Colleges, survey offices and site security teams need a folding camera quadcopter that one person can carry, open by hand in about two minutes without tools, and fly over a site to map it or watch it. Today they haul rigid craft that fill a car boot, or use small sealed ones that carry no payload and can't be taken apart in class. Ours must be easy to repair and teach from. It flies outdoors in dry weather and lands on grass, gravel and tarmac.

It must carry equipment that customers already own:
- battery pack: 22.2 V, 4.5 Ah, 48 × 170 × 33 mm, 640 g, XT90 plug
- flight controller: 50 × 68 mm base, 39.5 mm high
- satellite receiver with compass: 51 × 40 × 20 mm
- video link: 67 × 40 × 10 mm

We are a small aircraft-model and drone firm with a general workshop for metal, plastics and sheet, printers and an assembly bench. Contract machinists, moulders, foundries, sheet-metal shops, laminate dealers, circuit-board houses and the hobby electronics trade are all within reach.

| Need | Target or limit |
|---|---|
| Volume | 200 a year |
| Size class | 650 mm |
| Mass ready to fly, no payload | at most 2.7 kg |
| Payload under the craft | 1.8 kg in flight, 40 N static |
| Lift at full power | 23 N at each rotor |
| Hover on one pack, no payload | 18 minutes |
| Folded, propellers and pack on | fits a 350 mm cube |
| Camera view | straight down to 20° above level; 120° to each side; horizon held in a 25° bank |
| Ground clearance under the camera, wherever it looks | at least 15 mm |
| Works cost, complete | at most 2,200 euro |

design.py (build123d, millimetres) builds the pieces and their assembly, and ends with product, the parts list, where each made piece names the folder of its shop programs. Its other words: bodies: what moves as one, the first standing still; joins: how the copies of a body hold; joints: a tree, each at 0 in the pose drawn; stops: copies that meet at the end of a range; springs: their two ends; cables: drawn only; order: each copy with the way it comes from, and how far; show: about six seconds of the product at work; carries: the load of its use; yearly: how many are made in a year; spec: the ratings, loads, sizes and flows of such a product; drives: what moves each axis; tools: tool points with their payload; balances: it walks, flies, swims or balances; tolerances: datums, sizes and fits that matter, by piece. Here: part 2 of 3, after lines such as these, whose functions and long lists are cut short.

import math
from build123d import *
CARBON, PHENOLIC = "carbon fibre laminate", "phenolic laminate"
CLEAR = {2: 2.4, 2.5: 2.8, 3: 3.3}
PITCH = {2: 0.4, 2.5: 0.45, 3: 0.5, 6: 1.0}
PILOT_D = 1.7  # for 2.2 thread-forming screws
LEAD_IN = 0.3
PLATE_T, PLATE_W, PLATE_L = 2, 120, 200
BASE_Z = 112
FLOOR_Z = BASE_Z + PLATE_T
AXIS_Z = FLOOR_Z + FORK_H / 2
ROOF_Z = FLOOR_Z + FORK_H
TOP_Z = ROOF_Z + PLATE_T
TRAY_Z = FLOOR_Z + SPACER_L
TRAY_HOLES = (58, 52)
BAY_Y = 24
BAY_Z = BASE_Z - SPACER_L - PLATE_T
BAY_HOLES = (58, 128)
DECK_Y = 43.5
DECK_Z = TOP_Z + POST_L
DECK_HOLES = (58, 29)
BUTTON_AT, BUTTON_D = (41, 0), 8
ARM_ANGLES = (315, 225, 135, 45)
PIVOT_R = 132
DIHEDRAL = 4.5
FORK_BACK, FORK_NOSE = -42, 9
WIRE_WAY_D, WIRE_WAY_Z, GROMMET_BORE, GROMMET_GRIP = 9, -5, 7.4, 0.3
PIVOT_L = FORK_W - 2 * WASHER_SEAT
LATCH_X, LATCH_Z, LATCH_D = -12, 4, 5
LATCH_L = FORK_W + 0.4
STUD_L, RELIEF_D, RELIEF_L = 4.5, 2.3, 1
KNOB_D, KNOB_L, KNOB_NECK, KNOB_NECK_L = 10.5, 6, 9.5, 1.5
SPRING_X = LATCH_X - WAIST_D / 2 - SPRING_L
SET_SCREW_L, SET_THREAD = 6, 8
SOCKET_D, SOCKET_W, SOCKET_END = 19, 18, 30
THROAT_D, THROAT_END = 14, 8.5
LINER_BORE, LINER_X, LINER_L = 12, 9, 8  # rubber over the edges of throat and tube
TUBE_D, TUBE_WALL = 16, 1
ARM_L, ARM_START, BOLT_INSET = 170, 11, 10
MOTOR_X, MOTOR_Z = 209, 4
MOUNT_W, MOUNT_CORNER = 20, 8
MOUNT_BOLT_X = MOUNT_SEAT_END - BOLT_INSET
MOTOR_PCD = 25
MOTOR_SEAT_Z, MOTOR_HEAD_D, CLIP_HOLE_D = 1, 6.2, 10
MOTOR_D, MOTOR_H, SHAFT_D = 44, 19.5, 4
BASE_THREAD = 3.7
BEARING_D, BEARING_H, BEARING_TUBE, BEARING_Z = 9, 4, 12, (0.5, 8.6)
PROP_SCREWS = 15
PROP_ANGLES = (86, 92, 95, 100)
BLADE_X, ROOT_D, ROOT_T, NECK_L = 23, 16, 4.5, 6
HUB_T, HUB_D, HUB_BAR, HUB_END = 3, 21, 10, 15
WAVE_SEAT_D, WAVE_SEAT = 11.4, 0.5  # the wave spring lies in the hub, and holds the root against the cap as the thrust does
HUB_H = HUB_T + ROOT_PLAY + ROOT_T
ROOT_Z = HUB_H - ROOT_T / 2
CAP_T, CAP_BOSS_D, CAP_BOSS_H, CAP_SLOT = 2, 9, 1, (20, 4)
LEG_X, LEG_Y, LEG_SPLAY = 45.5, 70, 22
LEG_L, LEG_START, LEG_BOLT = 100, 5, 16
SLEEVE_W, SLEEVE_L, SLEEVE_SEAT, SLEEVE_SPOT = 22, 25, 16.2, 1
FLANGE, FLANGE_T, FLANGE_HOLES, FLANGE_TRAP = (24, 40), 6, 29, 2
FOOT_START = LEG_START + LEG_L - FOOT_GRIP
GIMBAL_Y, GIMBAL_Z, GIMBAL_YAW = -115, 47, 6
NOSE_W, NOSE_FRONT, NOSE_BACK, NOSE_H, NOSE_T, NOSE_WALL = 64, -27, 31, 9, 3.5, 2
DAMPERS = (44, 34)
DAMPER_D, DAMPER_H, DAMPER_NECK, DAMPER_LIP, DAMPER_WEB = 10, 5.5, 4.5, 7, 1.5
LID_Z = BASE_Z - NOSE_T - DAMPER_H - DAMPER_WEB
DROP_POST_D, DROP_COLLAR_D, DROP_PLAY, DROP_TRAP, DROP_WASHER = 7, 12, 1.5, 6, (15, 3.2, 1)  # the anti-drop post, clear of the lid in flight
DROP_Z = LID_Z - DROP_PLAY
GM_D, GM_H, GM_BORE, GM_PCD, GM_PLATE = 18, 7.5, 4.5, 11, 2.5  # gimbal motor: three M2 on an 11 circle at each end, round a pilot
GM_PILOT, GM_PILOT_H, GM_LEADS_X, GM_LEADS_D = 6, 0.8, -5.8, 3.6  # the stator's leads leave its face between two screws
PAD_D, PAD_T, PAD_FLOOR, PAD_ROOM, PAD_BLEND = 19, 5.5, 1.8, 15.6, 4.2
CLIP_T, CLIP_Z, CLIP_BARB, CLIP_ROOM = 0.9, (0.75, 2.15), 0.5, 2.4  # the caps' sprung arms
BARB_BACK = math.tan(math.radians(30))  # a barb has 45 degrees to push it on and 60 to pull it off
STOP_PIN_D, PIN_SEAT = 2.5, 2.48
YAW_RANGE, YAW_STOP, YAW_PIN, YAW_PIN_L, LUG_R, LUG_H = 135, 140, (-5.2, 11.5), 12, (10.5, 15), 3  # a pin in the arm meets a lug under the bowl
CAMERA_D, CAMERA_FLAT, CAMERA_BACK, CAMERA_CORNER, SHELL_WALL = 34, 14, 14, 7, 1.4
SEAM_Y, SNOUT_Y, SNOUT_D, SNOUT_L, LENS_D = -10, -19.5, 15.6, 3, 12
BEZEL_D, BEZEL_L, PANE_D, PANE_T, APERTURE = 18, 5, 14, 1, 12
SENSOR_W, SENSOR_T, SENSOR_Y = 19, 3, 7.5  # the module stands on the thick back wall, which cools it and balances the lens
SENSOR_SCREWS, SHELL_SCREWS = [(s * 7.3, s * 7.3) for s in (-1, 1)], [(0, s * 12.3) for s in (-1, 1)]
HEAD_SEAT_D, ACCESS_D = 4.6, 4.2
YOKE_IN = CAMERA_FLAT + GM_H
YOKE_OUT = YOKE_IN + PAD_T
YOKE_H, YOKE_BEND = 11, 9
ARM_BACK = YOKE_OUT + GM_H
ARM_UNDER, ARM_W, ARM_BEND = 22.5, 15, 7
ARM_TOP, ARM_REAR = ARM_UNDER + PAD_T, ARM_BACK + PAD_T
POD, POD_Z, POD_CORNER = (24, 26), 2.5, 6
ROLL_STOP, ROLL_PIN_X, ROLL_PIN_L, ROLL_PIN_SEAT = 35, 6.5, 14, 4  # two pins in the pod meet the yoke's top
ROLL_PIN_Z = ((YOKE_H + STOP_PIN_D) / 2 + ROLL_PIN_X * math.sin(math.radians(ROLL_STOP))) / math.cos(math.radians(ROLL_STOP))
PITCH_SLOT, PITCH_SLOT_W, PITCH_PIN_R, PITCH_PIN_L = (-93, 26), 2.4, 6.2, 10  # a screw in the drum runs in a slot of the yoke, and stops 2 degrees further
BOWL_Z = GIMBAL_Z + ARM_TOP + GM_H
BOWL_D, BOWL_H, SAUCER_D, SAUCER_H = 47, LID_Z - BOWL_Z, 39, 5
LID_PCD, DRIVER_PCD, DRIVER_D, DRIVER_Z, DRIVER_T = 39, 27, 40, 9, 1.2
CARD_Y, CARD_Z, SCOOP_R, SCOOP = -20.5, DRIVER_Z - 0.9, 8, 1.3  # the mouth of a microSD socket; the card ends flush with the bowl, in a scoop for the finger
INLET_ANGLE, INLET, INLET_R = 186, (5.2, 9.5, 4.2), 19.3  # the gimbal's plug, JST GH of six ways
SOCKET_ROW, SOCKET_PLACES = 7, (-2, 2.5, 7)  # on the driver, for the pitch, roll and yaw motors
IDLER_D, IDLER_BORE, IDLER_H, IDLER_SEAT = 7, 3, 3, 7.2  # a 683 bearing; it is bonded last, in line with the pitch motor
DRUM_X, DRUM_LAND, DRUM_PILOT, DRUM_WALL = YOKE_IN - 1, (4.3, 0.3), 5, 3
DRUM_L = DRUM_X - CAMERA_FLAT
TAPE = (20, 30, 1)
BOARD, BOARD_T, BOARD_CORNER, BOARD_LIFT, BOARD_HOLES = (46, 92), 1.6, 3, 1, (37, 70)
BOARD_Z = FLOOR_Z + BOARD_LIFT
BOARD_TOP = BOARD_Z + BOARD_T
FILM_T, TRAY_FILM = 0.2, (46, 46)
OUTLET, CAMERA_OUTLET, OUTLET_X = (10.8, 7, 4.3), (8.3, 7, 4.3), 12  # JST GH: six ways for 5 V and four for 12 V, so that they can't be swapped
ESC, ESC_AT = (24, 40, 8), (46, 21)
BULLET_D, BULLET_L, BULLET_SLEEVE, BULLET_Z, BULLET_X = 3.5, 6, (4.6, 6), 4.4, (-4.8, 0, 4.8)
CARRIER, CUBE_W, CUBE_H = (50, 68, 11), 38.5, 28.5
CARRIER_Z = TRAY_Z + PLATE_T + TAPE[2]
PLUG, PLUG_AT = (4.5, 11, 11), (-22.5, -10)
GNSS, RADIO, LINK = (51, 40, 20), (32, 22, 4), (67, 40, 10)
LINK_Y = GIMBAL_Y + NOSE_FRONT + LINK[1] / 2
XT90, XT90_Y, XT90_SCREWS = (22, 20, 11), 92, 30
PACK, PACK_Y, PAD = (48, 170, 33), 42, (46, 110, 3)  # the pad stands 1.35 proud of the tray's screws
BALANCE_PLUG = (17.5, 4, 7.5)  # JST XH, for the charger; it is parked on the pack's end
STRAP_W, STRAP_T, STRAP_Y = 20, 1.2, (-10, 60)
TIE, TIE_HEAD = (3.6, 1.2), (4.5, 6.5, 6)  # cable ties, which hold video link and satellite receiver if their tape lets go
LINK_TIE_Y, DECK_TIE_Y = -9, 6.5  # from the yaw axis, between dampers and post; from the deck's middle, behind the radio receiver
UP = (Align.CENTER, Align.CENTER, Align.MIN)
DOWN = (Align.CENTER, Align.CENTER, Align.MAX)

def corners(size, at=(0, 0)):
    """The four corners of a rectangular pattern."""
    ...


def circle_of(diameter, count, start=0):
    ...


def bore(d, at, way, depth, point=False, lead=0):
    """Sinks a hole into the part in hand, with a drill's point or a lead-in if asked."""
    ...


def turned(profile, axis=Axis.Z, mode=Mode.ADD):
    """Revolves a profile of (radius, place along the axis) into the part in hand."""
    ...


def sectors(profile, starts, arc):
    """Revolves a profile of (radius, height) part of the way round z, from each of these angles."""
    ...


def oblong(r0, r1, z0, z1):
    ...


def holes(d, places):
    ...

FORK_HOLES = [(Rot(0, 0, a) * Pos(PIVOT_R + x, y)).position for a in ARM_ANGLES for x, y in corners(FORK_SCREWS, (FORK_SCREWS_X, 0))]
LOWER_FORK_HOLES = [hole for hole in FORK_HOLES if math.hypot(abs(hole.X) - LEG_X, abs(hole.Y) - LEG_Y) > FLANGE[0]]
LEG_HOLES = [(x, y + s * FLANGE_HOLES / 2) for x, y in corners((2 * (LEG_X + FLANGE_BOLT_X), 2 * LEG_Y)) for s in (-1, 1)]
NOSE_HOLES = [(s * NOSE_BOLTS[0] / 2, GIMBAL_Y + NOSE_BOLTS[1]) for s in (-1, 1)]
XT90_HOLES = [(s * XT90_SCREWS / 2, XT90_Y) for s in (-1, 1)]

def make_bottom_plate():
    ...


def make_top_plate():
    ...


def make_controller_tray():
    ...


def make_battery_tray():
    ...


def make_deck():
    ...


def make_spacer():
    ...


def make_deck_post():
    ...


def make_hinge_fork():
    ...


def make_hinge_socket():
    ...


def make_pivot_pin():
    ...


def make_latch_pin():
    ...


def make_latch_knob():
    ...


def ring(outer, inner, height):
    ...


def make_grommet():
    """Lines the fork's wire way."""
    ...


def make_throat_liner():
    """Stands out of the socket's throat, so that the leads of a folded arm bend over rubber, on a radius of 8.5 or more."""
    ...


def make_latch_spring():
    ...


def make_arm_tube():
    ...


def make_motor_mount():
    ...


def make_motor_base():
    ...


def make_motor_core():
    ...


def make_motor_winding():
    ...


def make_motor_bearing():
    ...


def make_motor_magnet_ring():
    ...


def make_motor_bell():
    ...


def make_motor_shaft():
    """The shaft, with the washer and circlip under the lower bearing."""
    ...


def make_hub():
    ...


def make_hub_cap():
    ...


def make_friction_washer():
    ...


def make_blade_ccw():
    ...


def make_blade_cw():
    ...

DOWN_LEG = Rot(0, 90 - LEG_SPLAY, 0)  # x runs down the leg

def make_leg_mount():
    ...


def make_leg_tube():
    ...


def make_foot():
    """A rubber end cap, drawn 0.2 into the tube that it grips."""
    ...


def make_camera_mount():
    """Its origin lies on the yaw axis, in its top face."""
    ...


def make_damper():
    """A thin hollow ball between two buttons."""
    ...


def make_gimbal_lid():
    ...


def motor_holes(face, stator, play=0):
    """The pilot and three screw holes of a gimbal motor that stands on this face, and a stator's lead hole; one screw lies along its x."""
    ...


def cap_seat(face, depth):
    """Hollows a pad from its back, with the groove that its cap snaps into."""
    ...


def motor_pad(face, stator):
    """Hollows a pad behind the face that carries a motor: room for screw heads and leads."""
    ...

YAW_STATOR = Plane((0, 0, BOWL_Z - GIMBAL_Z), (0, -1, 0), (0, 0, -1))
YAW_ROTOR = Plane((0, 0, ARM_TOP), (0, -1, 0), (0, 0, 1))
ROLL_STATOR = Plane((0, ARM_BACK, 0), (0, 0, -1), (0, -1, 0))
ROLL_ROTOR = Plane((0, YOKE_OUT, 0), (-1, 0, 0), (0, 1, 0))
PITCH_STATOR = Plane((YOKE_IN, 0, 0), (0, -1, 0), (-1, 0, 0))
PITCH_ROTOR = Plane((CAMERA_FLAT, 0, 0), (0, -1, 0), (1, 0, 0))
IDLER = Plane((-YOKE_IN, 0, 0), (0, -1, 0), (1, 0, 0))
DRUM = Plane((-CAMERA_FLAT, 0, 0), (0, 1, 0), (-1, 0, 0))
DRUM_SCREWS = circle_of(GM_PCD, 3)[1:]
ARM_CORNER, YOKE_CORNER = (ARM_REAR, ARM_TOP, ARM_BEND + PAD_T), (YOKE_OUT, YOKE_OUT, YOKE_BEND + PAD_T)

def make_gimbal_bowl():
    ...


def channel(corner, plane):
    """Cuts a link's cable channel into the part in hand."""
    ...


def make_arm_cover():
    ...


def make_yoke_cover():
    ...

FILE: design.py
def pad_outline(width, length, both=False, pod=False):
    """A round pad or the pod, blended into the bar that leaves it along y."""
    with BuildSketch() as outline:
        if pod:
            with Locations((0, POD_Z)):
                RectangleRounded(*POD, POD_CORNER)
        else:
            Circle(PAD_D / 2)
        Rectangle(width, length * (1 + both), align=(Align.CENTER, Align.CENTER if both else Align.MIN))
        fillet(outline.vertices().filter_by(lambda v: abs(abs(v.X) - width / 2) < 0.01 and abs(v.Y) < length - 0.01), PAD_BLEND)
    return outline.sketch


def arm_side():
    with BuildSketch() as side:
        front, low = -PAD_D / 2 - 0.5, POD_Z - POD[1] / 2 - 0.5
        Polygon((front, ARM_UNDER), (ARM_BACK, ARM_UNDER), (ARM_BACK, low), (ARM_REAR, low), (ARM_REAR, ARM_TOP), (front, ARM_TOP), align=None)
        fillet(side.vertices().sort_by_distance((ARM_REAR, ARM_TOP))[0], ARM_BEND + PAD_T)
        fillet(side.vertices().sort_by_distance((ARM_BACK, ARM_UNDER))[0], ARM_BEND)
    return side.sketch


def arm_plan():
    return pad_outline(ARM_W, ARM_REAR + 1)


def arm_rear():
    return pad_outline(ARM_W, ARM_TOP + 1, pod=True)


def make_yaw_arm():
    with BuildPart() as arm:
        extrude(Plane.XY.offset(ARM_UNDER - ARM_BEND) * arm_plan(), amount=ARM_BEND + PAD_T + 1, dir=(0, 0, 1))
        extrude(Plane.XZ.offset(-ARM_REAR - 1) * arm_rear(), amount=ARM_BEND + PAD_T + 1, dir=(0, -1, 0))
        extrude(Plane.YZ * arm_side(), amount=POD[0], both=True, mode=Mode.INTERSECT)
        motor_pad(YAW_ROTOR, False)
        motor_pad(ROLL_STATOR, True)
        channel(ARM_CORNER, Plane.YZ)
        bore(PIN_SEAT, (*YAW_PIN, ARM_TOP), (0, 0, -1), PAD_T)
        for s in (-1, 1):
            bore(PIN_SEAT, (s * ROLL_PIN_X, ARM_BACK, ROLL_PIN_Z), (0, 1, 0), PAD_T)
    return arm.part


def yoke_plan(front=0):
    with BuildSketch() as plan:
        for half, radius, mode in ((YOKE_OUT, YOKE_BEND + PAD_T, Mode.ADD), (YOKE_IN, YOKE_BEND, Mode.SUBTRACT)):
            with BuildSketch(mode=mode) as side:
                Polygon((-half, front), (half, front), (half, half), (-half, half), align=None)
                fillet(side.vertices().group_by(Axis.Y)[-1], radius)
    return plan.sketch


def yoke_pad(face):
    """The outline of one of the yoke's three pads, in its motor's face."""
    return face * Rot(0, 0, 90) * pad_outline(YOKE_H, YOKE_IN - YOKE_BEND, both=face is ROLL_ROTOR)


def pitch_slot():
    with BuildSketch() as slot:
        with BuildLine() as way:
            CenterArc((0, 0), PITCH_PIN_R, -PITCH_SLOT[1], PITCH_SLOT[1] - PITCH_SLOT[0])
        SlotArc(way.wire(), PITCH_SLOT_W)
    return Plane.YZ.offset(-YOKE_IN) * slot.sketch


def make_roll_yoke():
    with BuildPart() as yoke:
        extrude(yoke_plan(), amount=YOKE_H / 2, both=True)
        for face in (ROLL_ROTOR, PITCH_STATOR, IDLER):
            extrude(yoke_pad(face), amount=PAD_T, dir=-face.z_dir)
        motor_pad(ROLL_ROTOR, False)
        motor_pad(PITCH_STATOR, True)
        cap_seat(IDLER, CLIP_ROOM)
        bore(IDLER_SEAT, (CLIP_ROOM - YOKE_OUT, 0, 0), (1, 0, 0), PAD_T - CLIP_ROOM, lead=LEAD_IN)
        extrude(pitch_slot(), amount=PAD_T, dir=(-1, 0, 0), mode=Mode.SUBTRACT)
        channel(YOKE_CORNER, Plane.XY)
    return yoke.part


def make_pod_cap():
    """Three curved arms, each on a post and with a barb at its end, lie between the heads of a motor's screws."""
    r, outer, (top, bottom) = PAD_D / 2, PAD_ROOM / 2 - 0.1, CLIP_Z
    tip, thirds = PAD_ROOM / 2 + CLIP_BARB, lambda start: [start + 120 * k for k in range(3)]
    with BuildPart() as cap:
        turned([(0, 0), (r, 0), (r, 0.4), (r - 1.2, 1), (0, 1)])
        # a notch to lever it off by
        with Locations((r, 0, 0)):
            Box(2.6, 3, 1, align=UP, mode=Mode.SUBTRACT)
        sectors(oblong(outer - CLIP_T, outer, -bottom, 0), thirds(22), 14)
        sectors(oblong(outer - CLIP_T, outer, -bottom, -top), thirds(36), 46)
        sectors([(outer - CLIP_T, -bottom), (outer, -bottom), (tip, tip - outer - bottom), (tip, (outer - tip) * BARB_BACK - top), (outer, -top), (outer - CLIP_T, -top)], thirds(82), 16)
    return cap.part


def camera_room(inset=0):
    """The room in the camera's body, from the front."""
    with BuildSketch() as room:
        Circle(CAMERA_D / 2 - SHELL_WALL - inset)
        with Locations(((DRUM_WALL - PAD_FLOOR) / 2, 0)):
            Rectangle(2 * (CAMERA_FLAT - inset) - DRUM_WALL - PAD_FLOOR, CAMERA_D, mode=Mode.INTERSECT)
        fillet(room.vertices(), 3.2 - inset)
    return Plane.XZ.offset(-SEAM_Y) * room.sketch


def make_camera_body():
    """A cup that carries the module, the pitch motor and the idler's drum, and gives off the module's heat."""
    length = CAMERA_BACK - SEAM_Y
    with BuildPart() as body:
        with Locations(Plane.XZ.offset(-CAMERA_BACK)):
            Cylinder(CAMERA_D / 2, length, align=UP)
        fillet(body.edges().sort_by(Axis.Y)[-1], CAMERA_CORNER)
        Box(2 * CAMERA_FLAT, 2 * length, 2 * CAMERA_D, mode=Mode.INTERSECT)
        extrude(camera_room(), amount=SENSOR_Y - SEAM_Y, dir=(0, 1, 0), mode=Mode.SUBTRACT)
        motor_holes(PITCH_ROTOR, False)
        # under the drum: its pilot and threads, and ways to the pitch motor's screws
        bore(DRUM_PILOT, DRUM.origin, -DRUM.z_dir, DRUM_WALL)
        for d, places in ((2, DRUM_SCREWS), (ACCESS_D, circle_of(GM_PCD, 3, 180))):
            for x, y in places:
                bore(d, DRUM.from_local_coords((x, y, 0)), -DRUM.z_dir, DRUM_WALL)
        for x, z in SENSOR_SCREWS + SHELL_SCREWS:
            bore(CLEAR[2], (x, SENSOR_Y, z), (0, 1, 0), PAD_FLOOR)
            bore(HEAD_SEAT_D, (x, SENSOR_Y + PAD_FLOOR, z), (0, 1, 0), CAMERA_BACK)
    return body.part


def camera_dome(wall):
    r, front = CAMERA_D / 2 - wall, SNOUT_Y + wall
    with BuildPart() as dome:
        with BuildSketch():
            with BuildLine():
                ThreePointArc((BEZEL_D / 2 + 0.5, front), (r - 1.8, front + 3.4), (r, SEAM_Y - wall))
                Polyline((r, SEAM_Y - wall), (0, SEAM_Y - wall), (0, front), (BEZEL_D / 2 + 0.5, front))
            make_face()
        revolve(axis=Axis.Y)
    return dome.part


def make_camera_nose():
    """A register sets it in the body, and two screws from behind draw it home."""
    with BuildPart() as nose:
        add(camera_dome(0))
        extrude(camera_room(0.2), amount=1.5, dir=(0, 1, 0))
        with Locations(Plane.XZ.offset(-SNOUT_Y)):
            Cylinder(SNOUT_D / 2, SNOUT_L, align=UP)
        add(camera_dome(SHELL_WALL), mode=Mode.SUBTRACT)
        extrude(camera_room(SHELL_WALL), amount=2, both=True, mode=Mode.SUBTRACT)
        bore(LENS_D + 0.4, (0, SNOUT_Y - SNOUT_L, 0), (0, 1, 0), 6)
        for x, z in SHELL_SCREWS:
            with Locations(Plane((x, SENSOR_Y - 0.2, z), z_dir=(0, -1, 0))):
                Cylinder(2.4, SENSOR_Y - SEAM_Y + 5.5, align=UP)
            bore(PILOT_D, (x, SENSOR_Y, z), (0, -1, 0), 9)
    return nose.part


def drum_profile():
    """Radius and height from the body's flat; only the idler's inner ring touches the land."""
    r, pilot, land, face = GM_D / 2, DRUM_PILOT / 2 - 0.01, DRUM_LAND[0] / 2, DRUM_L - DRUM_LAND[1]
    return [(0, -1.5), (pilot - LEAD_IN, -1.5), (pilot, LEAD_IN - 1.5), (pilot, 0), (r, 0), (r, face - 0.5), (r - 0.5, face), (land, face), (land, DRUM_L), (0, DRUM_L)]


def make_idler_drum():
    """It matches the pitch motor in shape and weight."""
    with BuildPart() as drum:
        turned(drum_profile())
        bore(3, (0, 0, DRUM_L), (0, 0, -1), 2 * DRUM_L)
        bore(2, (PITCH_PIN_R, 0, 0), (0, 0, 1), DRUM_L)
        for x, y in DRUM_SCREWS:
            bore(CLEAR[2], (x, y, 0), (0, 0, 1), PAD_FLOOR)
            bore(HEAD_SEAT_D, (x, y, PAD_FLOOR), (0, 0, 1), DRUM_L)
    return drum.part


def bezel_profile():
    """Radius and height of the ring that closes the snout: outside, then the bore from the front to the back."""
    r = BEZEL_D / 2
    outside = [(r, 0), (r, BEZEL_L - 0.5), (r - 0.5, BEZEL_L)]
    inside = [(APERTURE / 2 + 0.7, BEZEL_L), (APERTURE / 2, BEZEL_L - 0.7), (APERTURE / 2, SNOUT_L + PANE_T), (PANE_D / 2 + 0.05, SNOUT_L + PANE_T),
              (PANE_D / 2 + 0.05, SNOUT_L), (SNOUT_D / 2 + 0.1, SNOUT_L), (SNOUT_D / 2 + 0.1, 0)]
    return outside, inside


def make_lens_bezel():
    with BuildPart() as bezel:
        turned(sum(bezel_profile(), []))
    return bezel.part


def make_lens_window():
    with BuildPart() as pane:
        Cylinder(PANE_D / 2, PANE_T, align=UP)
    return pane.part


def make_camera_module():
    """Sensor and IMU on their aluminium base, the lead's socket and the lens, which looks along z."""
    front = SENSOR_Y - SNOUT_Y + SNOUT_L - 0.5
    with BuildPart() as module:
        Box(SENSOR_W, SENSOR_W, SENSOR_T, align=UP)
        Cylinder(7, 9, align=UP)
        with Locations((8.3, 0, SENSOR_T)):
            Box(2, 9, 1, align=UP)
        turned([(0, front - 0.4), (3, front - 0.8), (4.5, front - 0.8), (5, front), (LENS_D / 2, front), (LENS_D / 2, 0), (0, 0)])
        for x, y in SENSOR_SCREWS:
            bore(2, (x, y, 0), (0, 0, 1), SENSOR_T)
    return module.part


def motor_pilot():
    r = GM_PILOT / 2 - 0.01
    turned([(GM_BORE / 2, -GM_PILOT_H), (r - LEAD_IN, -GM_PILOT_H), (r, LEAD_IN - GM_PILOT_H), (r, 0), (GM_BORE / 2, 0)])


def make_gimbal_stator():
    with BuildPart() as stator:
        Cylinder(GM_D / 2, GM_PLATE, align=UP)
        Cylinder(GM_D / 2 - 1.7, GM_H - GM_PLATE - 0.3, align=UP)
        bore(GM_BORE, (0, 0, 0), (0, 0, 1), GM_H)
        bore(GM_BORE + 2.04, (0, 0, 0.4), (0, 0, 1), GM_H)
        motor_pilot()
        for x, y in circle_of(GM_PCD, 3):
            bore(2, (x, y, 0), (0, 0, 1), GM_PLATE + 0.7)
    return stator.part


def make_gimbal_rotor():
    r, under = GM_D / 2, GM_H - GM_PLATE
    with BuildPart() as rotor:
        turned([(GM_BORE / 2, 0), (r, 0), (r, under - 0.2), (r - 1.5, under - 0.2), (r - 1.5, GM_PLATE), (GM_BORE / 2 + 1, GM_PLATE),
                (GM_BORE / 2 + 1, GM_H - 0.5), (GM_BORE / 2, GM_H - 0.5)])
        motor_pilot()
        for x, y in circle_of(GM_PCD, 3):
            bore(2, (x, y, 0), (0, 0, 1), GM_PLATE)
    return rotor.part


def make_gimbal_driver():
    with BuildPart() as driver:
        with BuildSketch():
            Circle(DRIVER_D / 2)
            holes(7.5, circle_of(LID_PCD, 4, 45))
            holes(CLEAR[2], circle_of(DRIVER_PCD, 3, 90))
        extrude(amount=DRIVER_T)
        with Locations((0, 0, DRIVER_T)):
            Box(8, 8, 1, align=UP)
            with PolarLocations(9.5, 3, 30):
                Box(4, 4, 0.9, align=UP)
        # sockets: supply and video on top; the card, the camera, and each motor's phases and encoder below
        with Locations(Rot(0, 0, INLET_ANGLE) * Pos(INLET_R, 0, DRIVER_T)):
            Box(4.3, *OUTLET[::2], align=(Align.MAX, Align.CENTER, Align.MIN))
        with Locations((0, CARD_Y, 0)):
            Box(12.5, 14, 1.6, align=(Align.CENTER, Align.MIN, Align.MAX))
        with Locations((0, SOCKET_ROW + 1.5, 0)):
            Box(9, 2, 1.6, align=DOWN)
        with Locations(*[(s * (SOCKET_ROW + 1.5), y, 0) for s in (-1, 1) for y in SOCKET_PLACES]):
            Box(3, 4, 1.6, align=DOWN)
    return driver.part


# ---------------------------------------------------------------- electrics


def make_power_board():
    with BuildPart() as board:
        with BuildSketch():
            RectangleRounded(*BOARD, BOARD_CORNER)
            holes(3.2, corners(BOARD_HOLES))
        extrude(amount=BOARD_T)
    return board.part


def make_insulating_film():
    with BuildPart() as film:
        with BuildSketch():
            Rectangle(*BOARD)
            holes(7, corners(BOARD_HOLES))
        extrude(amount=FILM_T)
    return film.part


def block(size, corner=0, edge=0):
    """A case that stands on z = 0, with round upright corners and a round top edge."""
    with BuildPart() as case:
        Box(*size, align=UP)
        if corner:
            fillet(case.edges().filter_by(Axis.Z), corner)
        if edge:
            fillet(case.edges().group_by(Axis.Z)[-1], edge)
    return case.part


def make_speed_controller():
    """Board, heat spreader and capacitors under shrink sleeve, with three bullet sockets in a row at one end."""
    with BuildPart() as esc:
        with BuildSketch(Plane.XZ):
            RectangleRounded(ESC[0], ESC[2] - 1.5, 1.5, align=(Align.CENTER, Align.MIN))
        extrude(amount=ESC[1] / 2, both=True)
        with Locations((0, 0, ESC[2] - 1.5)):
            with GridLocations(3.6, 0, 5, 1):
                Box(2, 22, 1.5, align=UP)
        for x in BULLET_X:
            bore(BULLET_D, (x, ESC[1] / 2, BULLET_Z), (0, -1, 0), BULLET_L)
    return esc.part


def make_phase_plug():
    r, (sleeve, length) = BULLET_D / 2, BULLET_SLEEVE
    with BuildPart() as plug:
        turned([(0, -BULLET_L), (r - 0.5, -BULLET_L), (r, 0.5 - BULLET_L), (r, 0), (sleeve / 2, 0), (sleeve / 2, length - 1.5), (r, length), (0, length)])
    return plug.part


def make_video_link():
    with BuildPart() as link:
        add(block(LINK, 5, 4))
        # the status lamp's window
        bore(1.5, (12, -LINK[1] / 2, LINK[2] / 2), (0, 1, 0), 0.8)
    return link.part


def make_flight_controller():
    with BuildPart() as controller:
        add(block(CARRIER, 3))
        with BuildSketch(Plane.XY.offset(CARRIER[2])) as cube:
            Rectangle(CUBE_W, CUBE_W)
            chamfer(cube.vertices(), 3)
        extrude(amount=CUBE_H)
        chamfer(controller.edges().group_by(Axis.Z)[-1], 2.5)
        for side in (Plane.XZ.offset(CUBE_W / 2), Plane.XZ.offset(-CUBE_W / 2 + 0.6)):
            with BuildSketch(side):
                with Locations((0, CARRIER[2] + 15.5)):
                    Trapezoid(30, 13, 80)
            extrude(amount=-0.6, mode=Mode.SUBTRACT)
    return controller.part


def make_arming_button():
    with BuildPart() as button:
        turned([(0, -11), (BUTTON_D / 2, -11), (BUTTON_D / 2, 0), (5, 0), (5, 1), (4.2, 1.8), (3, 1.8), (3, 3), (2.4, 3.5), (0, 3.5)])
    return button.part


def make_battery_socket():
    with BuildPart() as socket:
        add(block(XT90, 1.5))
        with BuildSketch():
            SlotCenterToCenter(XT90_SCREWS, 8)
            holes(3, [(x, 0) for x, _ in XT90_HOLES])
        extrude(amount=5)
    return socket.part


def make_battery():
    with BuildPart() as pack:
        Box(*PACK, align=DOWN)
        fillet(pack.edges().filter_by(Axis.Y).group_by(Axis.Z)[0], 6)
    return pack.part


def strap_loop(width, depth, corner, band, thick):
    """A loop that hangs from its origin, with round lower corners."""
    with BuildPart() as strap:
        for grow, mode in ((thick, Mode.ADD), (0, Mode.SUBTRACT)):
            with BuildSketch(Plane.XZ) as loop:
                with Locations((0, -depth / 2)):
                    Rectangle(width + 2 * grow, depth + 2 * grow)
                fillet(loop.vertices().group_by(Axis.Y)[0], corner + grow)
                if grow:
                    fillet(loop.vertices().group_by(Axis.Y)[-1], grow)
            extrude(amount=band / 2, both=True, mode=mode)
    return strap.part


def make_battery_strap():
    """A loop round tray, pad and pack; its origin lies on the tray's top."""
    return strap_loop(PACK[0], PLATE_T + PAD[2] + PACK[2], 6, STRAP_W, STRAP_T)


def cable_tie(width, depth, corner):
    """A loop with its head on one flank."""
    with BuildPart() as tie:
        add(strap_loop(width, depth, corner, *TIE))
        with Locations(((width + TIE[1]) / 2, 0, -depth / 2)):
            Box(*TIE_HEAD, align=(Align.MIN, Align.CENTER, Align.CENTER))
    return tie.part


def make_link_tie():
    return cable_tie(LINK[0], NOSE_T + TAPE[2] + LINK[2], 4)


def make_receiver_tie():
    return cable_tie(GNSS[0], PLATE_T + TAPE[2] + GNSS[2], 2.5)


# ---------------------------------------------------------------- standard parts

CAP_HEAD = {2: (3.8, 1.5), 2.5: (4.5, 2), 3: (5.5, 2.5)}  # head, key
NUT = {2.5: (5, 2, 2.75), 3: (5.5, 2.4, 4)}  # across flats, height of the hexagon, height with the nylon insert


def key_socket(across, top, depth):
    with BuildSketch(Plane.XY.offset(top)) as hexagon:
        RegularPolygon(across / 2, 6, major_radius=False)
    extrude(hexagon.sketch, amount=-depth, mode=Mode.SUBTRACT)


def shank(d, length):
    return [(0, -length), (0.38 * d, -length), (d / 2, 0.12 * d - length), (d / 2, 0)]


def cap_screw(d, length):
    head, key = CAP_HEAD[d]
    with BuildPart() as screw:
        turned(shank(d, length) + [(head / 2, 0), (head / 2, 0.9 * d), (head / 2 - 0.08 * d, d), (0, d)])
        key_socket(key, d, 0.55 * d)
    return screw.part


def button_screw(length):
    with BuildPart() as screw:
        turned(shank(3, length) + [(2.85, 0), (2.85, 0.25), (2.6, 0.66), (2, 1.25), (1.2, 1.65), (0, 1.65)])
        key_socket(2, 1.65, 1)
    return screw.part


def tapping_screw(length):
    with BuildPart() as screw:
        turned([(0, -length), (0.2, -length), (1.1, 1.76 - length), (1.1, 0), (2.1, 0), (2.1, 1.06), (1.4, 1.83), (0, 1.83)])
        with Locations((0, 0, 1.83)):
            Box(2.2, 0.5, 1, align=DOWN, mode=Mode.SUBTRACT)
            Box(0.5, 2.2, 1, align=DOWN, mode=Mode.SUBTRACT)
    return screw.part


def nut(d):
    across, height, top = NUT[d]
    with BuildPart() as part:
        with BuildSketch():
            RegularPolygon(across / 2, 6, major_radius=False)
        extrude(amount=height)
        turned([(0, height), (0.47 * across, height), (0.47 * across, top - 0.4), (0.4 * across, top), (0, top)])
        bore(d, (0, 0, 0), (0, 0, 1), top)
    return part.part


def set_screw(d, length):
    with BuildPart() as screw:
        Cylinder(d / 2, length, align=DOWN)
        key_socket(0.45 * d if d < 3 else d / 2, 0, 0.42 * d)
    return screw.part


def stop_pin(length):
    r = STOP_PIN_D / 2
    with BuildPart() as pin:
        turned([(0, 0), (0.8 * r, 0), (r, 0.2 * r), (r, length - 0.2 * r), (0.8 * r, length), (0, length)])
    return pin.part


def make_idler_outer_ring():
    """With the balls and both shields, which stand back from its faces."""
    with BuildPart() as outer:
        add(ring(IDLER_D, 4.6, IDLER_H))
        for z, down in ((0, 1), (IDLER_H, -1)):
            bore(6.2, (0, 0, z), (0, 0, down), 0.2)
    return outer.part


# ---------------------------------------------------------------- where things stand

FLIP = Rot(180, 0, 0)
TO_X, TO_Y = Rot(0, 90, 0), Rot(-90, 0, 0)  # lay z along +x or +y
FROM_X, FROM_Y = Rot(0, -90, 0), Rot(90, 0, 0)  # lay z along -x or -y

FORKS = [Rot(0, 0, a) * Pos(PIVOT_R, 0, AXIS_Z) for a in ARM_ANGLES]
ARMS = [fork * Rot(0, -DIHEDRAL, 0) for fork in FORKS]
MOUNTS = [arm * Pos(MOTOR_X, 0, 0) for arm in ARMS]
MOTORS = [mount * Pos(0, 0, MOTOR_Z) for mount in MOUNTS]
ROTORS = [motor * Rot(0, 0, a) for motor, a in zip(MOTORS, PROP_ANGLES)]
HUBS = [rotor * Pos(0, 0, MOTOR_H) for rotor in ROTORS]
BLADE_PIVOTS = [[hub * Rot(0, 0, a) * Pos(BLADE_X, 0, 0) for a in (0, 180)] for hub in HUBS]
LEG_MOUNTS = [Pos(x, y, BASE_Z) * Rot(0, 0, 0 if x > 0 else 180) for x, y in corners((2 * LEG_X, 2 * LEG_Y))]
LEGS = [mount * DOWN_LEG for mount in LEG_MOUNTS]
GIMBAL = Pos(0, GIMBAL_Y, GIMBAL_Z)
CAMERA = GIMBAL * Rot(0, 0, GIMBAL_YAW)
BOWL = Pos(0, GIMBAL_Y, BOWL_Z)
STATORS = [GIMBAL * Location(YAW_STATOR), CAMERA * Location(ROLL_STATOR), CAMERA * Location(PITCH_STATOR)]
GIMBAL_ROTORS = [CAMERA * Location(face) for face in (YAW_ROTOR, ROLL_ROTOR, PITCH_ROTOR)]


def at(places, z, turn=Location()):
    return [Pos(p[0], p[1], z) * turn for p in map(tuple, places)]


def both_sides(places, x, half, z=0):
    """A place on either flank of each, with z pointing out."""
    return [place * Pos(x, s * half, z) * turn for place in places for s, turn in ((1, TO_Y), (-1, FROM_Y))]


def motor_screws(face):
    return [face * Pos(x, y, -PAD_FLOOR) * FLIP for x, y in circle_of(GM_PCD, 3)]


SOCKET_BOLTS = both_sides(ARMS, ARM_START + BOLT_INSET, SOCKET_W / 2)
MOUNT_BOLTS = both_sides(MOUNTS, MOUNT_BOLT_X, MOUNT_W / 2)
MOUNT_HEADS = (1, 2, 5, 6)  # of those, the flanks with the heads: forward on the front arms, backward on the rear ones
LEG_BOLTS = both_sides(LEGS, LEG_BOLT, SLEEVE_W / 2 - SLEEVE_SPOT)
ESC_PLACES = corners((2 * ESC_AT[0], 2 * ESC_AT[1]))
ESCS = [Pos(x, y, FLOOR_Z + TAPE[2]) * Rot(0, 0, 0 if y > 0 else 180) for x, y in ESC_PLACES]
GIMBAL_INLET = BOWL * Rot(0, 0, INLET_ANGLE)
IDLER_DRUM = CAMERA * Location(DRUM)
CROSSWISE = Rot(0, 0, 90)

PLACES = {
    "Bottom plate": at([(0, 0)], BASE_Z),
    "Top plate": at([(0, 0)], ROOF_Z),
    "Controller tray": at([(0, 0)], TRAY_Z),
    "Battery tray": at([(0, BAY_Y)], BAY_Z),
    "Deck": at([(0, DECK_Y)], DECK_Z),
    "Spacer": at(corners(TRAY_HOLES), FLOOR_Z) + at(corners(BAY_HOLES, (0, BAY_Y)), BAY_Z + PLATE_T),
    "Deck post": at(corners(DECK_HOLES, (0, DECK_Y)), TOP_Z),
    "Tray screw": at(corners(TRAY_HOLES), BASE_Z, FLIP) + at(corners(TRAY_HOLES), TRAY_Z + PLATE_T)
    + at(corners(BAY_HOLES, (0, BAY_Y)), FLOOR_Z) + at(XT90_HOLES, BASE_Z, FLIP),
    "Bay screw": at(corners(BAY_HOLES, (0, BAY_Y)), BAY_Z, FLIP),
    "Deck screw": at(corners(DECK_HOLES, (0, DECK_Y)), ROOF_Z, FLIP) + at(corners(DECK_HOLES, (0, DECK_Y)), DECK_Z + PLATE_T),
    "Plate screw": at(LOWER_FORK_HOLES, BASE_Z, FLIP) + at(FORK_HOLES, TOP_Z),
    "Hinge fork": FORKS,
    "Hinge socket": ARMS,
    "Pivot pin": [fork * Pos(0, -PIVOT_L / 2, 0) * TO_Y for fork in FORKS],
    "Pivot washer": both_sides(FORKS, 0, PIVOT_L / 2),
    "Pivot screw": both_sides(FORKS, 0, PIVOT_L / 2 + 0.5),
    "Latch pin": [fork * Pos(LATCH_X, 0, LATCH_Z) * TO_Y for fork in FORKS],
    "Latch knob": both_sides(FORKS, LATCH_X, LATCH_L / 2, LATCH_Z),
    "Latch spring": [fork * Pos(SPRING_X, 0, LATCH_Z) * TO_X for fork in FORKS],
    "Spring screw": [fork * Pos(SPRING_X - SET_SCREW_L, 0, LATCH_Z) * FROM_X for fork in FORKS],
    "Grommet": [fork * Pos(FORK_BACK, 0, WIRE_WAY_Z) * FROM_X for fork in FORKS],
    "Arm tube": [arm * Pos(ARM_START, 0, 0) for arm in ARMS],
    "Throat liner": [arm * Pos(LINER_X, 0, 0) * TO_X for arm in ARMS],
    "Socket bolt": SOCKET_BOLTS[1::2],
    "Socket nut": SOCKET_BOLTS[::2],
    "Motor mount": MOUNTS,
    "Tube bolt": [MOUNT_BOLTS[k] for k in MOUNT_HEADS] + LEG_BOLTS[::2],
    "Tube nut": [MOUNT_BOLTS[k ^ 1] for k in MOUNT_HEADS] + LEG_BOLTS[1::2],
    "Motor base": MOTORS,
    "Motor core": MOTORS,
    "Motor winding": MOTORS,
    "Motor bearing": [motor * Pos(0, 0, z) for motor in MOTORS for z in BEARING_Z],
    "Motor magnet ring": ROTORS,
    "Motor bell": ROTORS,
    "Motor shaft": ROTORS,
    "Motor screw": [mount * Pos(x, y, MOTOR_SEAT_Z) * FLIP for mount in MOUNTS for x, y in circle_of(MOTOR_PCD, 4, 45)],
    "Red hub": HUBS[::2],
    "Black hub": HUBS[1::2],
    "Red hub cap": [hub * Pos(0, 0, HUB_H) for hub in HUBS[::2]],
    "Black hub cap": [hub * Pos(0, 0, HUB_H) for hub in HUBS[1::2]],
    "Blade CW": [pivot * Pos(0, 0, ROOT_Z) for pair in BLADE_PIVOTS[::2] for pivot in pair],
    "Blade CCW": [pivot * Pos(0, 0, ROOT_Z) for pair in BLADE_PIVOTS[1::2] for pivot in pair],
    "Friction washer": [pivot * Pos(0, 0, HUB_T - WAVE_SEAT - 0.1) for pair in BLADE_PIVOTS for pivot in pair],
    "Blade screw": [pivot * Pos(0, 0, HUB_H + CAP_T + CAP_BOSS_H) for pair in BLADE_PIVOTS for pivot in pair],
    "Hub screw": [hub * Pos(x, y, HUB_T) for hub in HUBS for x, y in circle_of(PROP_SCREWS, 2, 90)],
    "Leg mount": LEG_MOUNTS,
    "Leg tube": [leg * Pos(LEG_START, 0, 0) for leg in LEGS],
    "Foot": [leg * Pos(FOOT_START, 0, 0) * TO_X for leg in LEGS],
    "Frame bolt": at(LEG_HOLES + NOSE_HOLES, FLOOR_Z) + at(corners(BOARD_HOLES), BOARD_TOP),
    "Frame nut": at(LEG_HOLES, BASE_Z - FLANGE_T + FLANGE_TRAP, FLIP) + at(NOSE_HOLES, BASE_Z - NOSE_T, FLIP) + at(corners(BOARD_HOLES), BASE_Z, FLIP)
    + at([(0, GIMBAL_Y)], BASE_Z - DROP_TRAP),
    "Camera mount": at([(0, GIMBAL_Y)], BASE_Z),
    "Damper": at(corners(DAMPERS, (0, GIMBAL_Y)), BASE_Z - NOSE_T - DAMPER_H / 2),
    "Gimbal lid": at([(0, GIMBAL_Y)], LID_Z),
    "Drop washer": at([(0, GIMBAL_Y)], DROP_Z, FLIP),
    "Drop screw": at([(0, GIMBAL_Y)], DROP_Z - DROP_WASHER[2], FLIP),
    "Gimbal bowl": [BOWL],
    "Gimbal driver": [BOWL * Pos(0, 0, DRIVER_Z)],
    "Gimbal plug": [GIMBAL_INLET * Pos(INLET_R + INLET[0] / 2, 0, DRIVER_Z + DRIVER_T)],
    "Bowl screw": [BOWL * Pos(x, y, DRIVER_Z + DRIVER_T) for x, y in circle_of(DRIVER_PCD, 3, 90)]
    + [BOWL * Pos(x, y, BOWL_H + DAMPER_WEB) for x, y in circle_of(LID_PCD, 4, 45)],
    "Gimbal stator": STATORS,
    "Gimbal rotor": GIMBAL_ROTORS,
    "Gimbal screw": [place for face in STATORS + GIMBAL_ROTORS for place in motor_screws(face)],
    "Yaw arm": [CAMERA],
    "Arm cover": [CAMERA],
    "Yaw stop pin": [CAMERA * Pos(*YAW_PIN, ARM_UNDER)],
    "Roll stop pin": [CAMERA * Pos(s * ROLL_PIN_X, ARM_BACK + ROLL_PIN_SEAT, ROLL_PIN_Z) * FROM_Y for s in (-1, 1)],
    "Roll yoke": [CAMERA],
    "Yoke cover": [CAMERA],
    "Pod cap": [CAMERA * Location(face) * Pos(0, 0, -PAD_T) * FLIP for face in (YAW_ROTOR, ROLL_STATOR, ROLL_ROTOR, PITCH_STATOR, IDLER)],
    "Camera body": [CAMERA],
    "Camera nose": [CAMERA],
    "Camera module": [CAMERA * Pos(0, SENSOR_Y, 0) * FROM_Y],
    "Camera screw": [CAMERA * Pos(x, SENSOR_Y + PAD_FLOOR, z) * TO_Y for x, z in SENSOR_SCREWS] + [IDLER_DRUM * Pos(x, y, PAD_FLOOR) for x, y in DRUM_SCREWS],
    "Shell screw": [CAMERA * Pos(x, SENSOR_Y + PAD_FLOOR, z) * TO_Y for x, z in SHELL_SCREWS],
    "Lens bezel": [CAMERA * Pos(0, SNOUT_Y, 0) * FROM_Y],
    "Lens window": [CAMERA * Pos(0, SNOUT_Y - SNOUT_L, 0) * FROM_Y],
    "Idler drum": [IDLER_DRUM],
    "Pitch stop screw": [IDLER_DRUM * Pos(PITCH_PIN_R, 0, PITCH_PIN_L)],
    "Idler outer ring": [CAMERA * Pos(-DRUM_X, 0, 0) * FROM_X],
    "Idler inner ring": [CAMERA * Pos(-DRUM_X, 0, 0) * FROM_X],

    "Idler screw": [CAMERA * Pos(-DRUM_X - IDLER_H, 0, 0) * FROM_X],
    "Insulating film": at([(0, 0)], FLOOR_Z),
    "Tray film": at([(0, 0)], TRAY_Z - FILM_T),
    "Power board": at([(0, 0)], BOARD_Z),
    "Board spacer": at(corners(BOARD_HOLES), FLOOR_Z),
    "Outlet": at([(-OUTLET_X, (OUTLET[1] - BOARD[1]) / 2 - 1)], BOARD_TOP),
    "Camera outlet": at([(OUTLET_X, (OUTLET[1] - BOARD[1]) / 2 - 1)], BOARD_TOP),
    "Speed controller": ESCS,
    "Phase plug": [esc * Pos(x, ESC[1] / 2, BULLET_Z) * TO_Y for esc in ESCS for x in BULLET_X],
    "Flight controller": at([(0, 0)], CARRIER_Z),
    "Controller plug": at([PLUG_AT], CARRIER_Z + CARRIER[2]),
    "Satellite receiver": at([(0, DECK_Y)], DECK_Z + PLATE_T + TAPE[2]),
    "Radio receiver": at([(0, DECK_Y - 8)], DECK_Z - TAPE[2] - RADIO[2]),
    "Video link": at([(0, LINK_Y)], BASE_Z + TAPE[2]),
    "Tape": at(ESC_PLACES, FLOOR_Z) + at([(-11, 0), (11, 0)], TRAY_Z + PLATE_T) + at([(-11, DECK_Y), (11, DECK_Y)], DECK_Z + PLATE_T)
    + at([(0, DECK_Y - 8)], DECK_Z - TAPE[2], CROSSWISE) + at([(-16, LINK_Y + 4), (16, LINK_Y + 4)], BASE_Z, CROSSWISE),
    "Arming button": at([BUTTON_AT], TOP_Z),
    "Button nut": at([BUTTON_AT], ROOF_Z, FLIP),
    "Battery socket": at([(0, XT90_Y)], FLOOR_Z),
    "Battery plug": at([(0, XT90_Y + XT90[1])], FLOOR_Z),
    "Battery pad": at([(0, BAY_Y + 10)], BAY_Z - PAD[2]),
    "Battery": at([(0, PACK_Y)], BAY_Z - PAD[2]),
    "Balance plug": at([(0, PACK_Y + (PACK[1] + BALANCE_PLUG[1]) / 2)], BAY_Z - PAD[2] - PACK[2] + 2),
    "Battery strap": at([(0, y) for y in STRAP_Y], BAY_Z + PLATE_T),
    "Link tie": at([(0, GIMBAL_Y + LINK_TIE_Y)], BASE_Z - NOSE_T, FLIP),
    "Receiver tie": at([(0, DECK_Y + DECK_TIE_Y)], DECK_Z, FLIP),
}


def copies(name, shape):
    return [place * shape for place in PLACES[name]]


if __name__ == "__main__":
    assembly = Compound(children=[
        *copies("Bottom plate", make_bottom_plate()),  # Bottom plate
        *copies("Top plate", make_top_plate()),  # Top plate
        *copies("Controller tray", make_controller_tray()),  # Controller tray
        *copies("Battery tray", make_battery_tray()),  # Battery tray
        *copies("Deck", make_deck()),  # Deck
        *copies("Spacer", make_spacer()),  # Spacer
        *copies("Deck post", make_deck_post()),  # Deck post
        *copies("Tray screw", cap_screw(3, 6)),  # Tray screw
        *copies("Bay screw", button_screw(6)),  # Bay screw
        *copies("Deck screw", button_screw(6)),  # Deck screw
        *copies("Plate screw", cap_screw(2.5, 8)),  # Plate screw
        *copies("Hinge fork", make_hinge_fork()),  # Hinge fork
        *copies("Hinge socket", make_hinge_socket()),  # Hinge socket
        *copies("Pivot pin", make_pivot_pin()),  # Pivot pin
        *copies("Pivot washer", ring(7, 3.2, 0.5)),  # Pivot washer
        *copies("Pivot screw", button_screw(6)),  # Pivot screw
        *copies("Latch pin", make_latch_pin()),  # Latch pin
        *copies("Latch knob", make_latch_knob()),  # Latch knob
        *copies("Latch spring", make_latch_spring()),  # Latch spring
        *copies("Spring screw", set_screw(6, SET_SCREW_L)),  # Spring screw
        *copies("Grommet", make_grommet()),  # Grommet
        *copies("Arm tube", make_arm_tube()),  # Arm tube
        *copies("Throat liner", make_throat_liner()),  # Throat liner
        *copies("Socket bolt", cap_screw(2.5, 22)),  # Socket bolt
        *copies("Socket nut", nut(2.5)),  # Socket nut
        *copies("Motor mount", make_motor_mount()),  # Motor mount
        *copies("Tube bolt", cap_screw(3, 25)),  # Tube bolt
        *copies("Tube nut", nut(3)),  # Tube nut
        *copies("Motor base", make_motor_base()),  # Motor base
        *copies("Motor core", make_motor_core()),  # Motor core
        *copies("Motor winding", make_motor_winding()),  # Motor winding
        *copies("Motor bearing", make_motor_bearing()),  # Motor bearing
        *copies("Motor magnet ring", make_motor_magnet_ring()),  # Motor magnet ring
        *copies("Motor bell", make_motor_bell()),  # Motor bell
        *copies("Motor shaft", make_motor_shaft()),  # Motor shaft
        *copies("Motor screw", cap_screw(3, 6)),  # Motor screw
        *copies("Red hub", make_hub()),  # Red hub
        *copies("Black hub", make_hub()),  # Black hub
        *copies("Red hub cap", make_hub_cap()),  # Red hub cap
        *copies("Black hub cap", make_hub_cap()),  # Black hub cap
        *copies("Blade CW", make_blade_cw()),  # Blade CW
        *copies("Blade CCW", make_blade_ccw()),  # Blade CCW
        *copies("Friction washer", make_friction_washer()),  # Friction washer
        *copies("Blade screw", button_screw(10)),  # Blade screw
        *copies("Hub screw", cap_screw(2.5, 8)),  # Hub screw
        *copies("Leg mount", make_leg_mount()),  # Leg mount
        *copies("Leg tube", make_leg_tube()),  # Leg tube
        *copies("Foot", make_foot()),  # Foot
        *copies("Frame bolt", cap_screw(3, 10)),  # Frame bolt
        *copies("Frame nut", nut(3)),  # Frame nut
        *copies("Camera mount", make_camera_mount()),  # Camera mount
        *copies("Damper", make_damper()),  # Damper
        *copies("Gimbal lid", make_gimbal_lid()),  # Gimbal lid
        *copies("Drop washer", ring(*DROP_WASHER)),  # Drop washer
        *copies("Drop screw", button_screw(12)),  # Drop screw
        *copies("Gimbal bowl", make_gimbal_bowl()),  # Gimbal bowl
        *copies("Gimbal driver", make_gimbal_driver()),  # Gimbal driver
        *copies("Gimbal plug", block(INLET)),  # Gimbal plug
        *copies("Bowl screw", tapping_screw(6.5)),  # Bowl screw
        *copies("Gimbal stator", make_gimbal_stator()),  # Gimbal stator
        *copies("Gimbal rotor", make_gimbal_rotor()),  # Gimbal rotor
        *copies("Gimbal screw", cap_screw(2, 4)),  # Gimbal screw
        *copies("Yaw arm", make_yaw_arm()),  # Yaw arm
        *copies("Arm cover", make_arm_cover()),  # Arm cover
        *copies("Yaw stop pin", stop_pin(YAW_PIN_L)),  # Yaw stop pin
        *copies("Roll stop pin", stop_pin(ROLL_PIN_L)),  # Roll stop pin
        *copies("Roll yoke", make_roll_yoke()),  # Roll yoke
        *copies("Yoke cover", make_yoke_cover()),  # Yoke cover
        *copies("Pod cap", make_pod_cap()),  # Pod cap
        *copies("Camera body", make_camera_body()),  # Camera body
        *copies("Camera nose", make_camera_nose()),  # Camera nose
        *copies("Camera module", make_camera_module()),  # Camera module
        *copies("Camera screw", cap_screw(2, 5)),  # Camera screw
        *copies("Shell screw", tapping_screw(9.5)),  # Shell screw
        *copies("Lens bezel", make_lens_bezel()),  # Lens bezel
        *copies("Lens window", make_lens_window()),  # Lens window
        *copies("Idler drum", make_idler_drum()),  # Idler drum
        *copies("Pitch stop screw", set_screw(2, PITCH_PIN_L)),  # Pitch stop screw
        *copies("Idler outer ring", make_idler_outer_ring()),  # Idler outer ring
        *copies("Idler inner ring", ring(4.3, IDLER_BORE, IDLER_H)),  # Idler inner ring
        *copies("Idler screw", button_screw(10)),  # Idler screw
        *copies("Insulating film", make_insulating_film()),  # Insulating film
        *copies("Tray film", block((*TRAY_FILM, FILM_T))),  # Tray film
        *copies("Power board", make_power_board()),  # Power board
        *copies("Board spacer", ring(6, 3.2, BOARD_LIFT)),  # Board spacer
        *copies("Outlet", block(OUTLET)),  # Outlet
        *copies("Camera outlet", block(CAMERA_OUTLET)),  # Camera outlet
        *copies("Speed controller", make_speed_controller()),  # Speed controller
        *copies("Phase plug", make_phase_plug()),  # Phase plug
        *copies("Flight controller", make_flight_controller()),  # Flight controller
        *copies("Controller plug", block(PLUG, 0.5)),  # Controller plug
        *copies("Satellite receiver", block(GNSS, 4, 2.5)),  # Satellite receiver
        *copies("Radio receiver", block(RADIO, 2)),  # Radio receiver
        *copies("Video link", make_video_link()),  # Video link
        *copies("Tape", block(TAPE)),  # Tape
        *copies("Arming button", make_arming_button()),  # Arming button
        *copies("Button nut", ring(11, BUTTON_D, 2)),  # Button nut
        *copies("Battery socket", make_battery_socket()),  # Battery socket
        *copies("Battery plug", block(XT90, 1.5)),  # Battery plug
        *copies("Battery pad", block(PAD, 4)),  # Battery pad
        *copies("Battery", make_battery()),  # Battery
        *copies("Balance plug", block(BALANCE_PLUG, 0.5)),  # Balance plug
        *copies("Battery strap", make_battery_strap()),  # Battery strap
        *copies("Link tie", make_link_tie()),  # Link tie
        *copies("Receiver tie", make_receiver_tie()),  # Receiver tie
    ])


# ---------------------------------------------------------------- the product


def made(name, material, finish, **more):
    return {"folder": name.lower().replace(" ", "_"), "material": material, "finish": finish, **more}


def bought(name, finish, material=None, grams=None, **more):
    return {"bought": name, "finish": finish, **({"material": material, "grams": grams} if material else {}), **more}


def thread(size, start, end, male=False):
    return {"male": male, "d": size, "pitch": PITCH.get(size, 0.75), "from": list(start), "to": list(end)}


ALLOY, STEEL = "aluminium 6061-T6", "stainless steel 420"
WEAVE, BLACK, RED, DARK = "#141518 plastic", "#17181a plastic", "#c8141e anodised aluminium", "#17181a anodised aluminium"
GRAPHITE, SCREW, BRIGHT = "#25282a plastic", "blackened steel", "stainless steel"
MOTOR = "brushless outrunner motor 4006, 380 rpm/V, 22.2 V 450 W"
GIMBAL_MOTOR = "brushless gimbal motor 18 x 7.5, 12 V 2 W, hollow shaft, with magnetic encoder"
CONTROLLER = "flight controller with IMU and barometer on its carrier board, 5 V 2.5 W, with plugs"
DRIVER = "three-axis brushless gimbal driver board, 12 V 2 W, with card socket and plugs"
SPEED_CONTROLLER = "brushless speed controller ESC 40 A, 4 to 6 cells, with 3.5 mm bullet plugs"
# A flight pack has no cut-off of its own: the flight controller watches its voltage and current, and the charger its cells
BATTERY = "LiPo battery pack 6S 22.2 V 4.5 Ah 25C with balance lead"
CONNECTOR = "XT90 battery connector pair, 90 A"
BUTTON = "arming push button switch, 8 mm, 5 V, with nut"

PIECES = {
    **{name: made(name, CARBON, WEAVE) for name in ("Bottom plate", "Top plate", "Controller tray", "Battery tray", "Arm tube", "Leg tube")},
    "Deck": made("Deck", PHENOLIC, BLACK),  # it lets radio through
    **{name: made(name, ALLOY, DARK) for name in ("Spacer", "Hinge fork", "Hinge socket", "Yaw arm", "Roll yoke", "Camera body", "Lens bezel")},
    **{name: made(name, "ABS", GRAPHITE) for name in ("Leg mount", "Camera mount")},
    **{name: made(name, "PA12", GRAPHITE) for name in ("Gimbal lid", "Gimbal bowl", "Arm cover", "Yoke cover", "Pod cap", "Camera nose")},
    **{name: made(name, "PA6-GF30", "#585b5d plastic") for name in ("Blade CW", "Blade CCW")},
    "Deck post": made("Deck post", ALLOY, "#8c5a28 anodised aluminium"),
    "Pivot pin": made("Pivot pin", STEEL, BRIGHT),
    "Latch pin": made("Latch pin", STEEL, BRIGHT, threads=[thread(3, (0, 0, s * (LATCH_L / 2 + RELIEF_L)), (0, 0, s * (LATCH_L / 2 + STUD_L)), True) for s in (-1, 1)]),
    "Latch knob": made("Latch knob", ALLOY, RED, threads=[thread(3, (0, 0, 0), (0, 0, KNOB_L))]),
    "Idler drum": made("Idler drum", ALLOY, DARK),
    "Latch spring": made("Latch spring", "stainless steel 304", BRIGHT),
    "Motor mount": made("Motor mount", ALLOY, "aluminium"),
    "Red hub": made("Hub", ALLOY, RED),
    "Black hub": made("Hub", ALLOY, DARK),
    "Red hub cap": made("Hub cap", ALLOY, RED),
    "Black hub cap": made("Hub cap", ALLOY, DARK),
    "Power board": made("Power board", "FR4", "black plastic"),
    "Tray screw": bought("ISO4762 M3x6", SCREW),
    "Motor screw": bought("ISO4762 M3x6", SCREW),
    "Deck screw": bought("ISO7380 M3x6", SCREW),
    "Bay screw": bought("ISO7380 M3x6", SCREW),
    "Drop screw": bought("ISO7380 M3x12", SCREW),
    "Pivot screw": bought("ISO7380 M3x6", BRIGHT),
    "Blade screw": bought("ISO7380 M3x10", SCREW),
    "Plate screw": bought("ISO4762 M2.5x8", SCREW),
    "Hub screw": bought("ISO4762 M2.5x8", SCREW),
    "Socket bolt": bought("ISO4762 M2.5x22", SCREW),
    "Tube bolt": bought("ISO4762 M3x25", SCREW),
    "Frame bolt": bought("ISO4762 M3x10", SCREW),
    "Gimbal screw": bought("ISO4762 M2x4", SCREW),
    "Camera screw": bought("ISO4762 M2x5", SCREW),
    "Bowl screw": bought("TAPPING 2.2x6.5", SCREW),
    "Shell screw": bought("TAPPING 2.2x9.5", SCREW),
    "Spring screw": bought(f"ISO4026 M6x{SET_SCREW_L}", SCREW),
    "Pitch stop screw": bought(f"ISO4026 M2x{PITCH_PIN_L}", SCREW),
    "Yaw stop pin": bought(f"ISO2338 {STOP_PIN_D}x{YAW_PIN_L}", SCREW),
    "Roll stop pin": bought(f"ISO2338 {STOP_PIN_D}x{ROLL_PIN_L}", SCREW),
    "Socket nut": bought("ISO10511 M2.5", BRIGHT),
    "Tube nut": bought("ISO10511 M3", BRIGHT),
    "Frame nut": bought("ISO10511 M3", BRIGHT),
    "Pivot washer": bought("ISO7089 M3", BRIGHT),
    "Friction washer": bought("light wave spring 6.4 x 11 x 0.1, free height 1.2, 11 N at 0.7", BRIGHT, "stainless spring steel 301", 0.1, flexible=True),
    "Drop washer": bought("penny washer 3.2 x 15 x 1", BRIGHT, "stainless steel 304", 1.3),
    "Idler screw": bought("ISO7380 M3x10", BRIGHT),
    "Idler outer ring": bought("BEARING 683", BRIGHT),
    "Idler inner ring": bought("BEARING 683", BRIGHT),
    "Motor base": bought(MOTOR, "aluminium", "aluminium", 12, threads=[thread(3, (x, y, 0), (x, y, BASE_THREAD)) for x, y in circle_of(MOTOR_PCD, 4, 45)]),
    "Motor core": bought(MOTOR, "dark grey paint", "steel", 24),
    "Motor winding": bought(MOTOR, "copper", "copper", 20),
    "Motor bearing": bought(MOTOR, BRIGHT, "steel", 1),
    "Motor magnet ring": bought(MOTOR, "#101113 paint", "steel", 18),
    "Motor bell": bought(MOTOR, "aluminium", "aluminium", 8, threads=[thread(2.5, (x, y, MOTOR_H), (x, y, MOTOR_H - 6)) for x, y in circle_of(PROP_SCREWS, 2, 90)]),
    "Motor shaft": bought(MOTOR, BRIGHT, "steel", 2.5),
    "Gimbal stator": bought(GIMBAL_MOTOR, DARK, "aluminium", 5, threads=[thread(2, (x, y, 0), (x, y, GM_PLATE + 0.7)) for x, y in circle_of(GM_PCD, 3)]),
    "Gimbal rotor": bought(GIMBAL_MOTOR, DARK, "aluminium", 3.5, threads=[thread(2, (x, y, 0), (x, y, GM_PLATE)) for x, y in circle_of(GM_PCD, 3)]),
    "Gimbal driver": bought(DRIVER, "green plastic", "FR4", 8),
    "Gimbal plug": bought(DRIVER, "white plastic", "PA6", 0.2),
    "Camera module": bought("4K camera module with lens and IMU on an aluminium base, 5 V 1.5 W", "#0c0d12 plastic", "aluminium", 12,
                            threads=[thread(2, (x, y, 0), (x, y, SENSOR_T)) for x, y in SENSOR_SCREWS]),
    "Lens window": bought(f"glass window {PANE_D} x {PANE_T}", "#1c2229 clear", "glass", 0.4),
    "Grommet": bought("rubber sleeve grommet for a 9 mm hole", "black rubber", "rubber EPDM", 0.6),
    "Throat liner": bought(f"silicone sleeve {LINER_BORE} x {THROAT_D + GROMMET_GRIP} x {LINER_L}", "black rubber", "silicone", 0.4),
    "Foot": bought(f"round-ended rubber foot for {TUBE_D} mm tube, with steel washer inside", "#25282a rubber", "rubber EPDM", 7.5),
    "Damper": bought(f"hollow silicone gimbal damper ball {DAMPER_D} mm", "black rubber", "silicone", 0.3),
    "Insulating film": bought("self-adhesive polyester insulating film 0.2", BLACK, "PET", 1.1),
    "Tray film": bought("self-adhesive polyester insulating film 0.2", BLACK, "PET", 0.6),
    "Board spacer": bought(f"nylon spacer 6 x 3.2 x {BOARD_LIFT}", "white plastic", "PA6", 0.03),
    "Outlet": bought("JST GH 6-way connector with plug", "white plastic", "PA6", 0.5),
    "Camera outlet": bought("JST GH 4-way connector with plug", "white plastic", "PA6", 0.4),
    "Speed controller": bought(SPEED_CONTROLLER, BLACK, "FR4", 26),
    "Phase plug": bought(SPEED_CONTROLLER, BLACK, "brass", 0.5),
    "Flight controller": bought(CONTROLLER, "#5d6165 plastic", "ABS", 72),
    "Controller plug": bought(CONTROLLER, "white plastic", "PA6", 1),
    "Satellite receiver": bought("GNSS receiver with compass, 5 V 0.5 W", "#dfe0cc plastic", "ABS", 40),
    "Radio receiver": bought("six-channel radio receiver, 5 V 0.3 W", BLACK, "ABS", 5),
    "Video link": bought("video and telemetry radio link, 12 V 4 W", "#d4d6d6 paint", "aluminium", 55),
    "Tape": bought("double-sided foam tape 20 x 30 x 1", BLACK, "foam", 0.3),
    "Arming button": bought(BUTTON, BLACK, "PA6", 2, threads=[thread(BUTTON_D, (0, 0, 0), (0, 0, -7), True)]),
    "Button nut": bought(BUTTON + " M8 x 0.75", BRIGHT, "brass", 0.7, threads=[thread(BUTTON_D, (0, 0, 0), (0, 0, 2))]),
    "Battery socket": bought(CONNECTOR, "yellow plastic", "PA6", 9, threads=[thread(3, (x, 0, 0), (x, 0, 5)) for x, _ in XT90_HOLES]),
    "Battery plug": bought(CONNECTOR, "yellow plastic", "PA6", 7),
    "Battery pad": bought("self-adhesive rubber grip pad {} x {} x {}".format(*PAD), "black rubber", "silicone", 17),
    "Battery": bought(BATTERY, BLACK, "lithium polymer", 640),
    "Balance plug": bought(BATTERY, "white plastic", "PA6", 0.5),
    "Battery strap": bought("hook-and-loop battery strap 20 x 350", BLACK, "fabric", 5.5, flexible=True),
    **{name: bought(f"nylon cable tie {TIE[0]} x 250", BLACK, "PA6", 1, flexible=True) for name in ("Link tie", "Receiver tie")},
}


def share(name, k, of=4):
    """The copies of a piece that belong to the k-th of so many like groups."""
    each = len(PLACES[name]) // of
    return [f"{name}-{i + 1}" for i in range(k * each, (k + 1) * each)]


def every(*names):
    return [copy for name in names for copy in share(name, 0, 1)]


def numbers(name, *which):
    return [f"{name}-{i}" for i in which]


def point(place, *p):
    return [round(v, 3) for v in (place * Pos(*p)).position]


def way(place, *v):
    return [round(u, 5) for u in (place * Pos(*v)).position - place.position]


def place_of(copy):
    name, _, number = copy.rpartition("-")
    return PLACES[name][int(number) - 1]


def put(copy_names, travel, *side):
    """A step for each copy, which comes in along its own z, or from the side given in its own axes."""
    return [{"put": [copy], "from": way(place_of(copy), *(side or (0, 0, 1))), "travel": travel} for copy in copy_names]


def put_together(copy_names, travel, *side):
    return [{**put(copy_names[:1], travel, *side)[0], "put": copy_names}]


def group(name, steps, side, travel):
    return [{"group": name, "steps": steps}, {"put": ["@" + name], "from": list(side), "travel": travel}]


def hinge(name, on, moves, place, axis, **more):
    return {"name": name, "type": "hinge", "on": on, "moves": moves, "at": point(place, 0, 0, 0), "axis": way(place, *axis), **more}


CORNER_NAMES = ("front right", "front left", "rear left", "rear right")
SPIN = (-1, 1, -1, 1)  # the red hubs turn clockwise from above
BODIES, JOINS, JOINTS, STOPS, SPRINGS, DRIVES = {"frame": ["Bottom plate-1"]}, [], [], [], [], []
ARM_STEPS, PROP_STEPS, LEG_STEPS = [], [], []
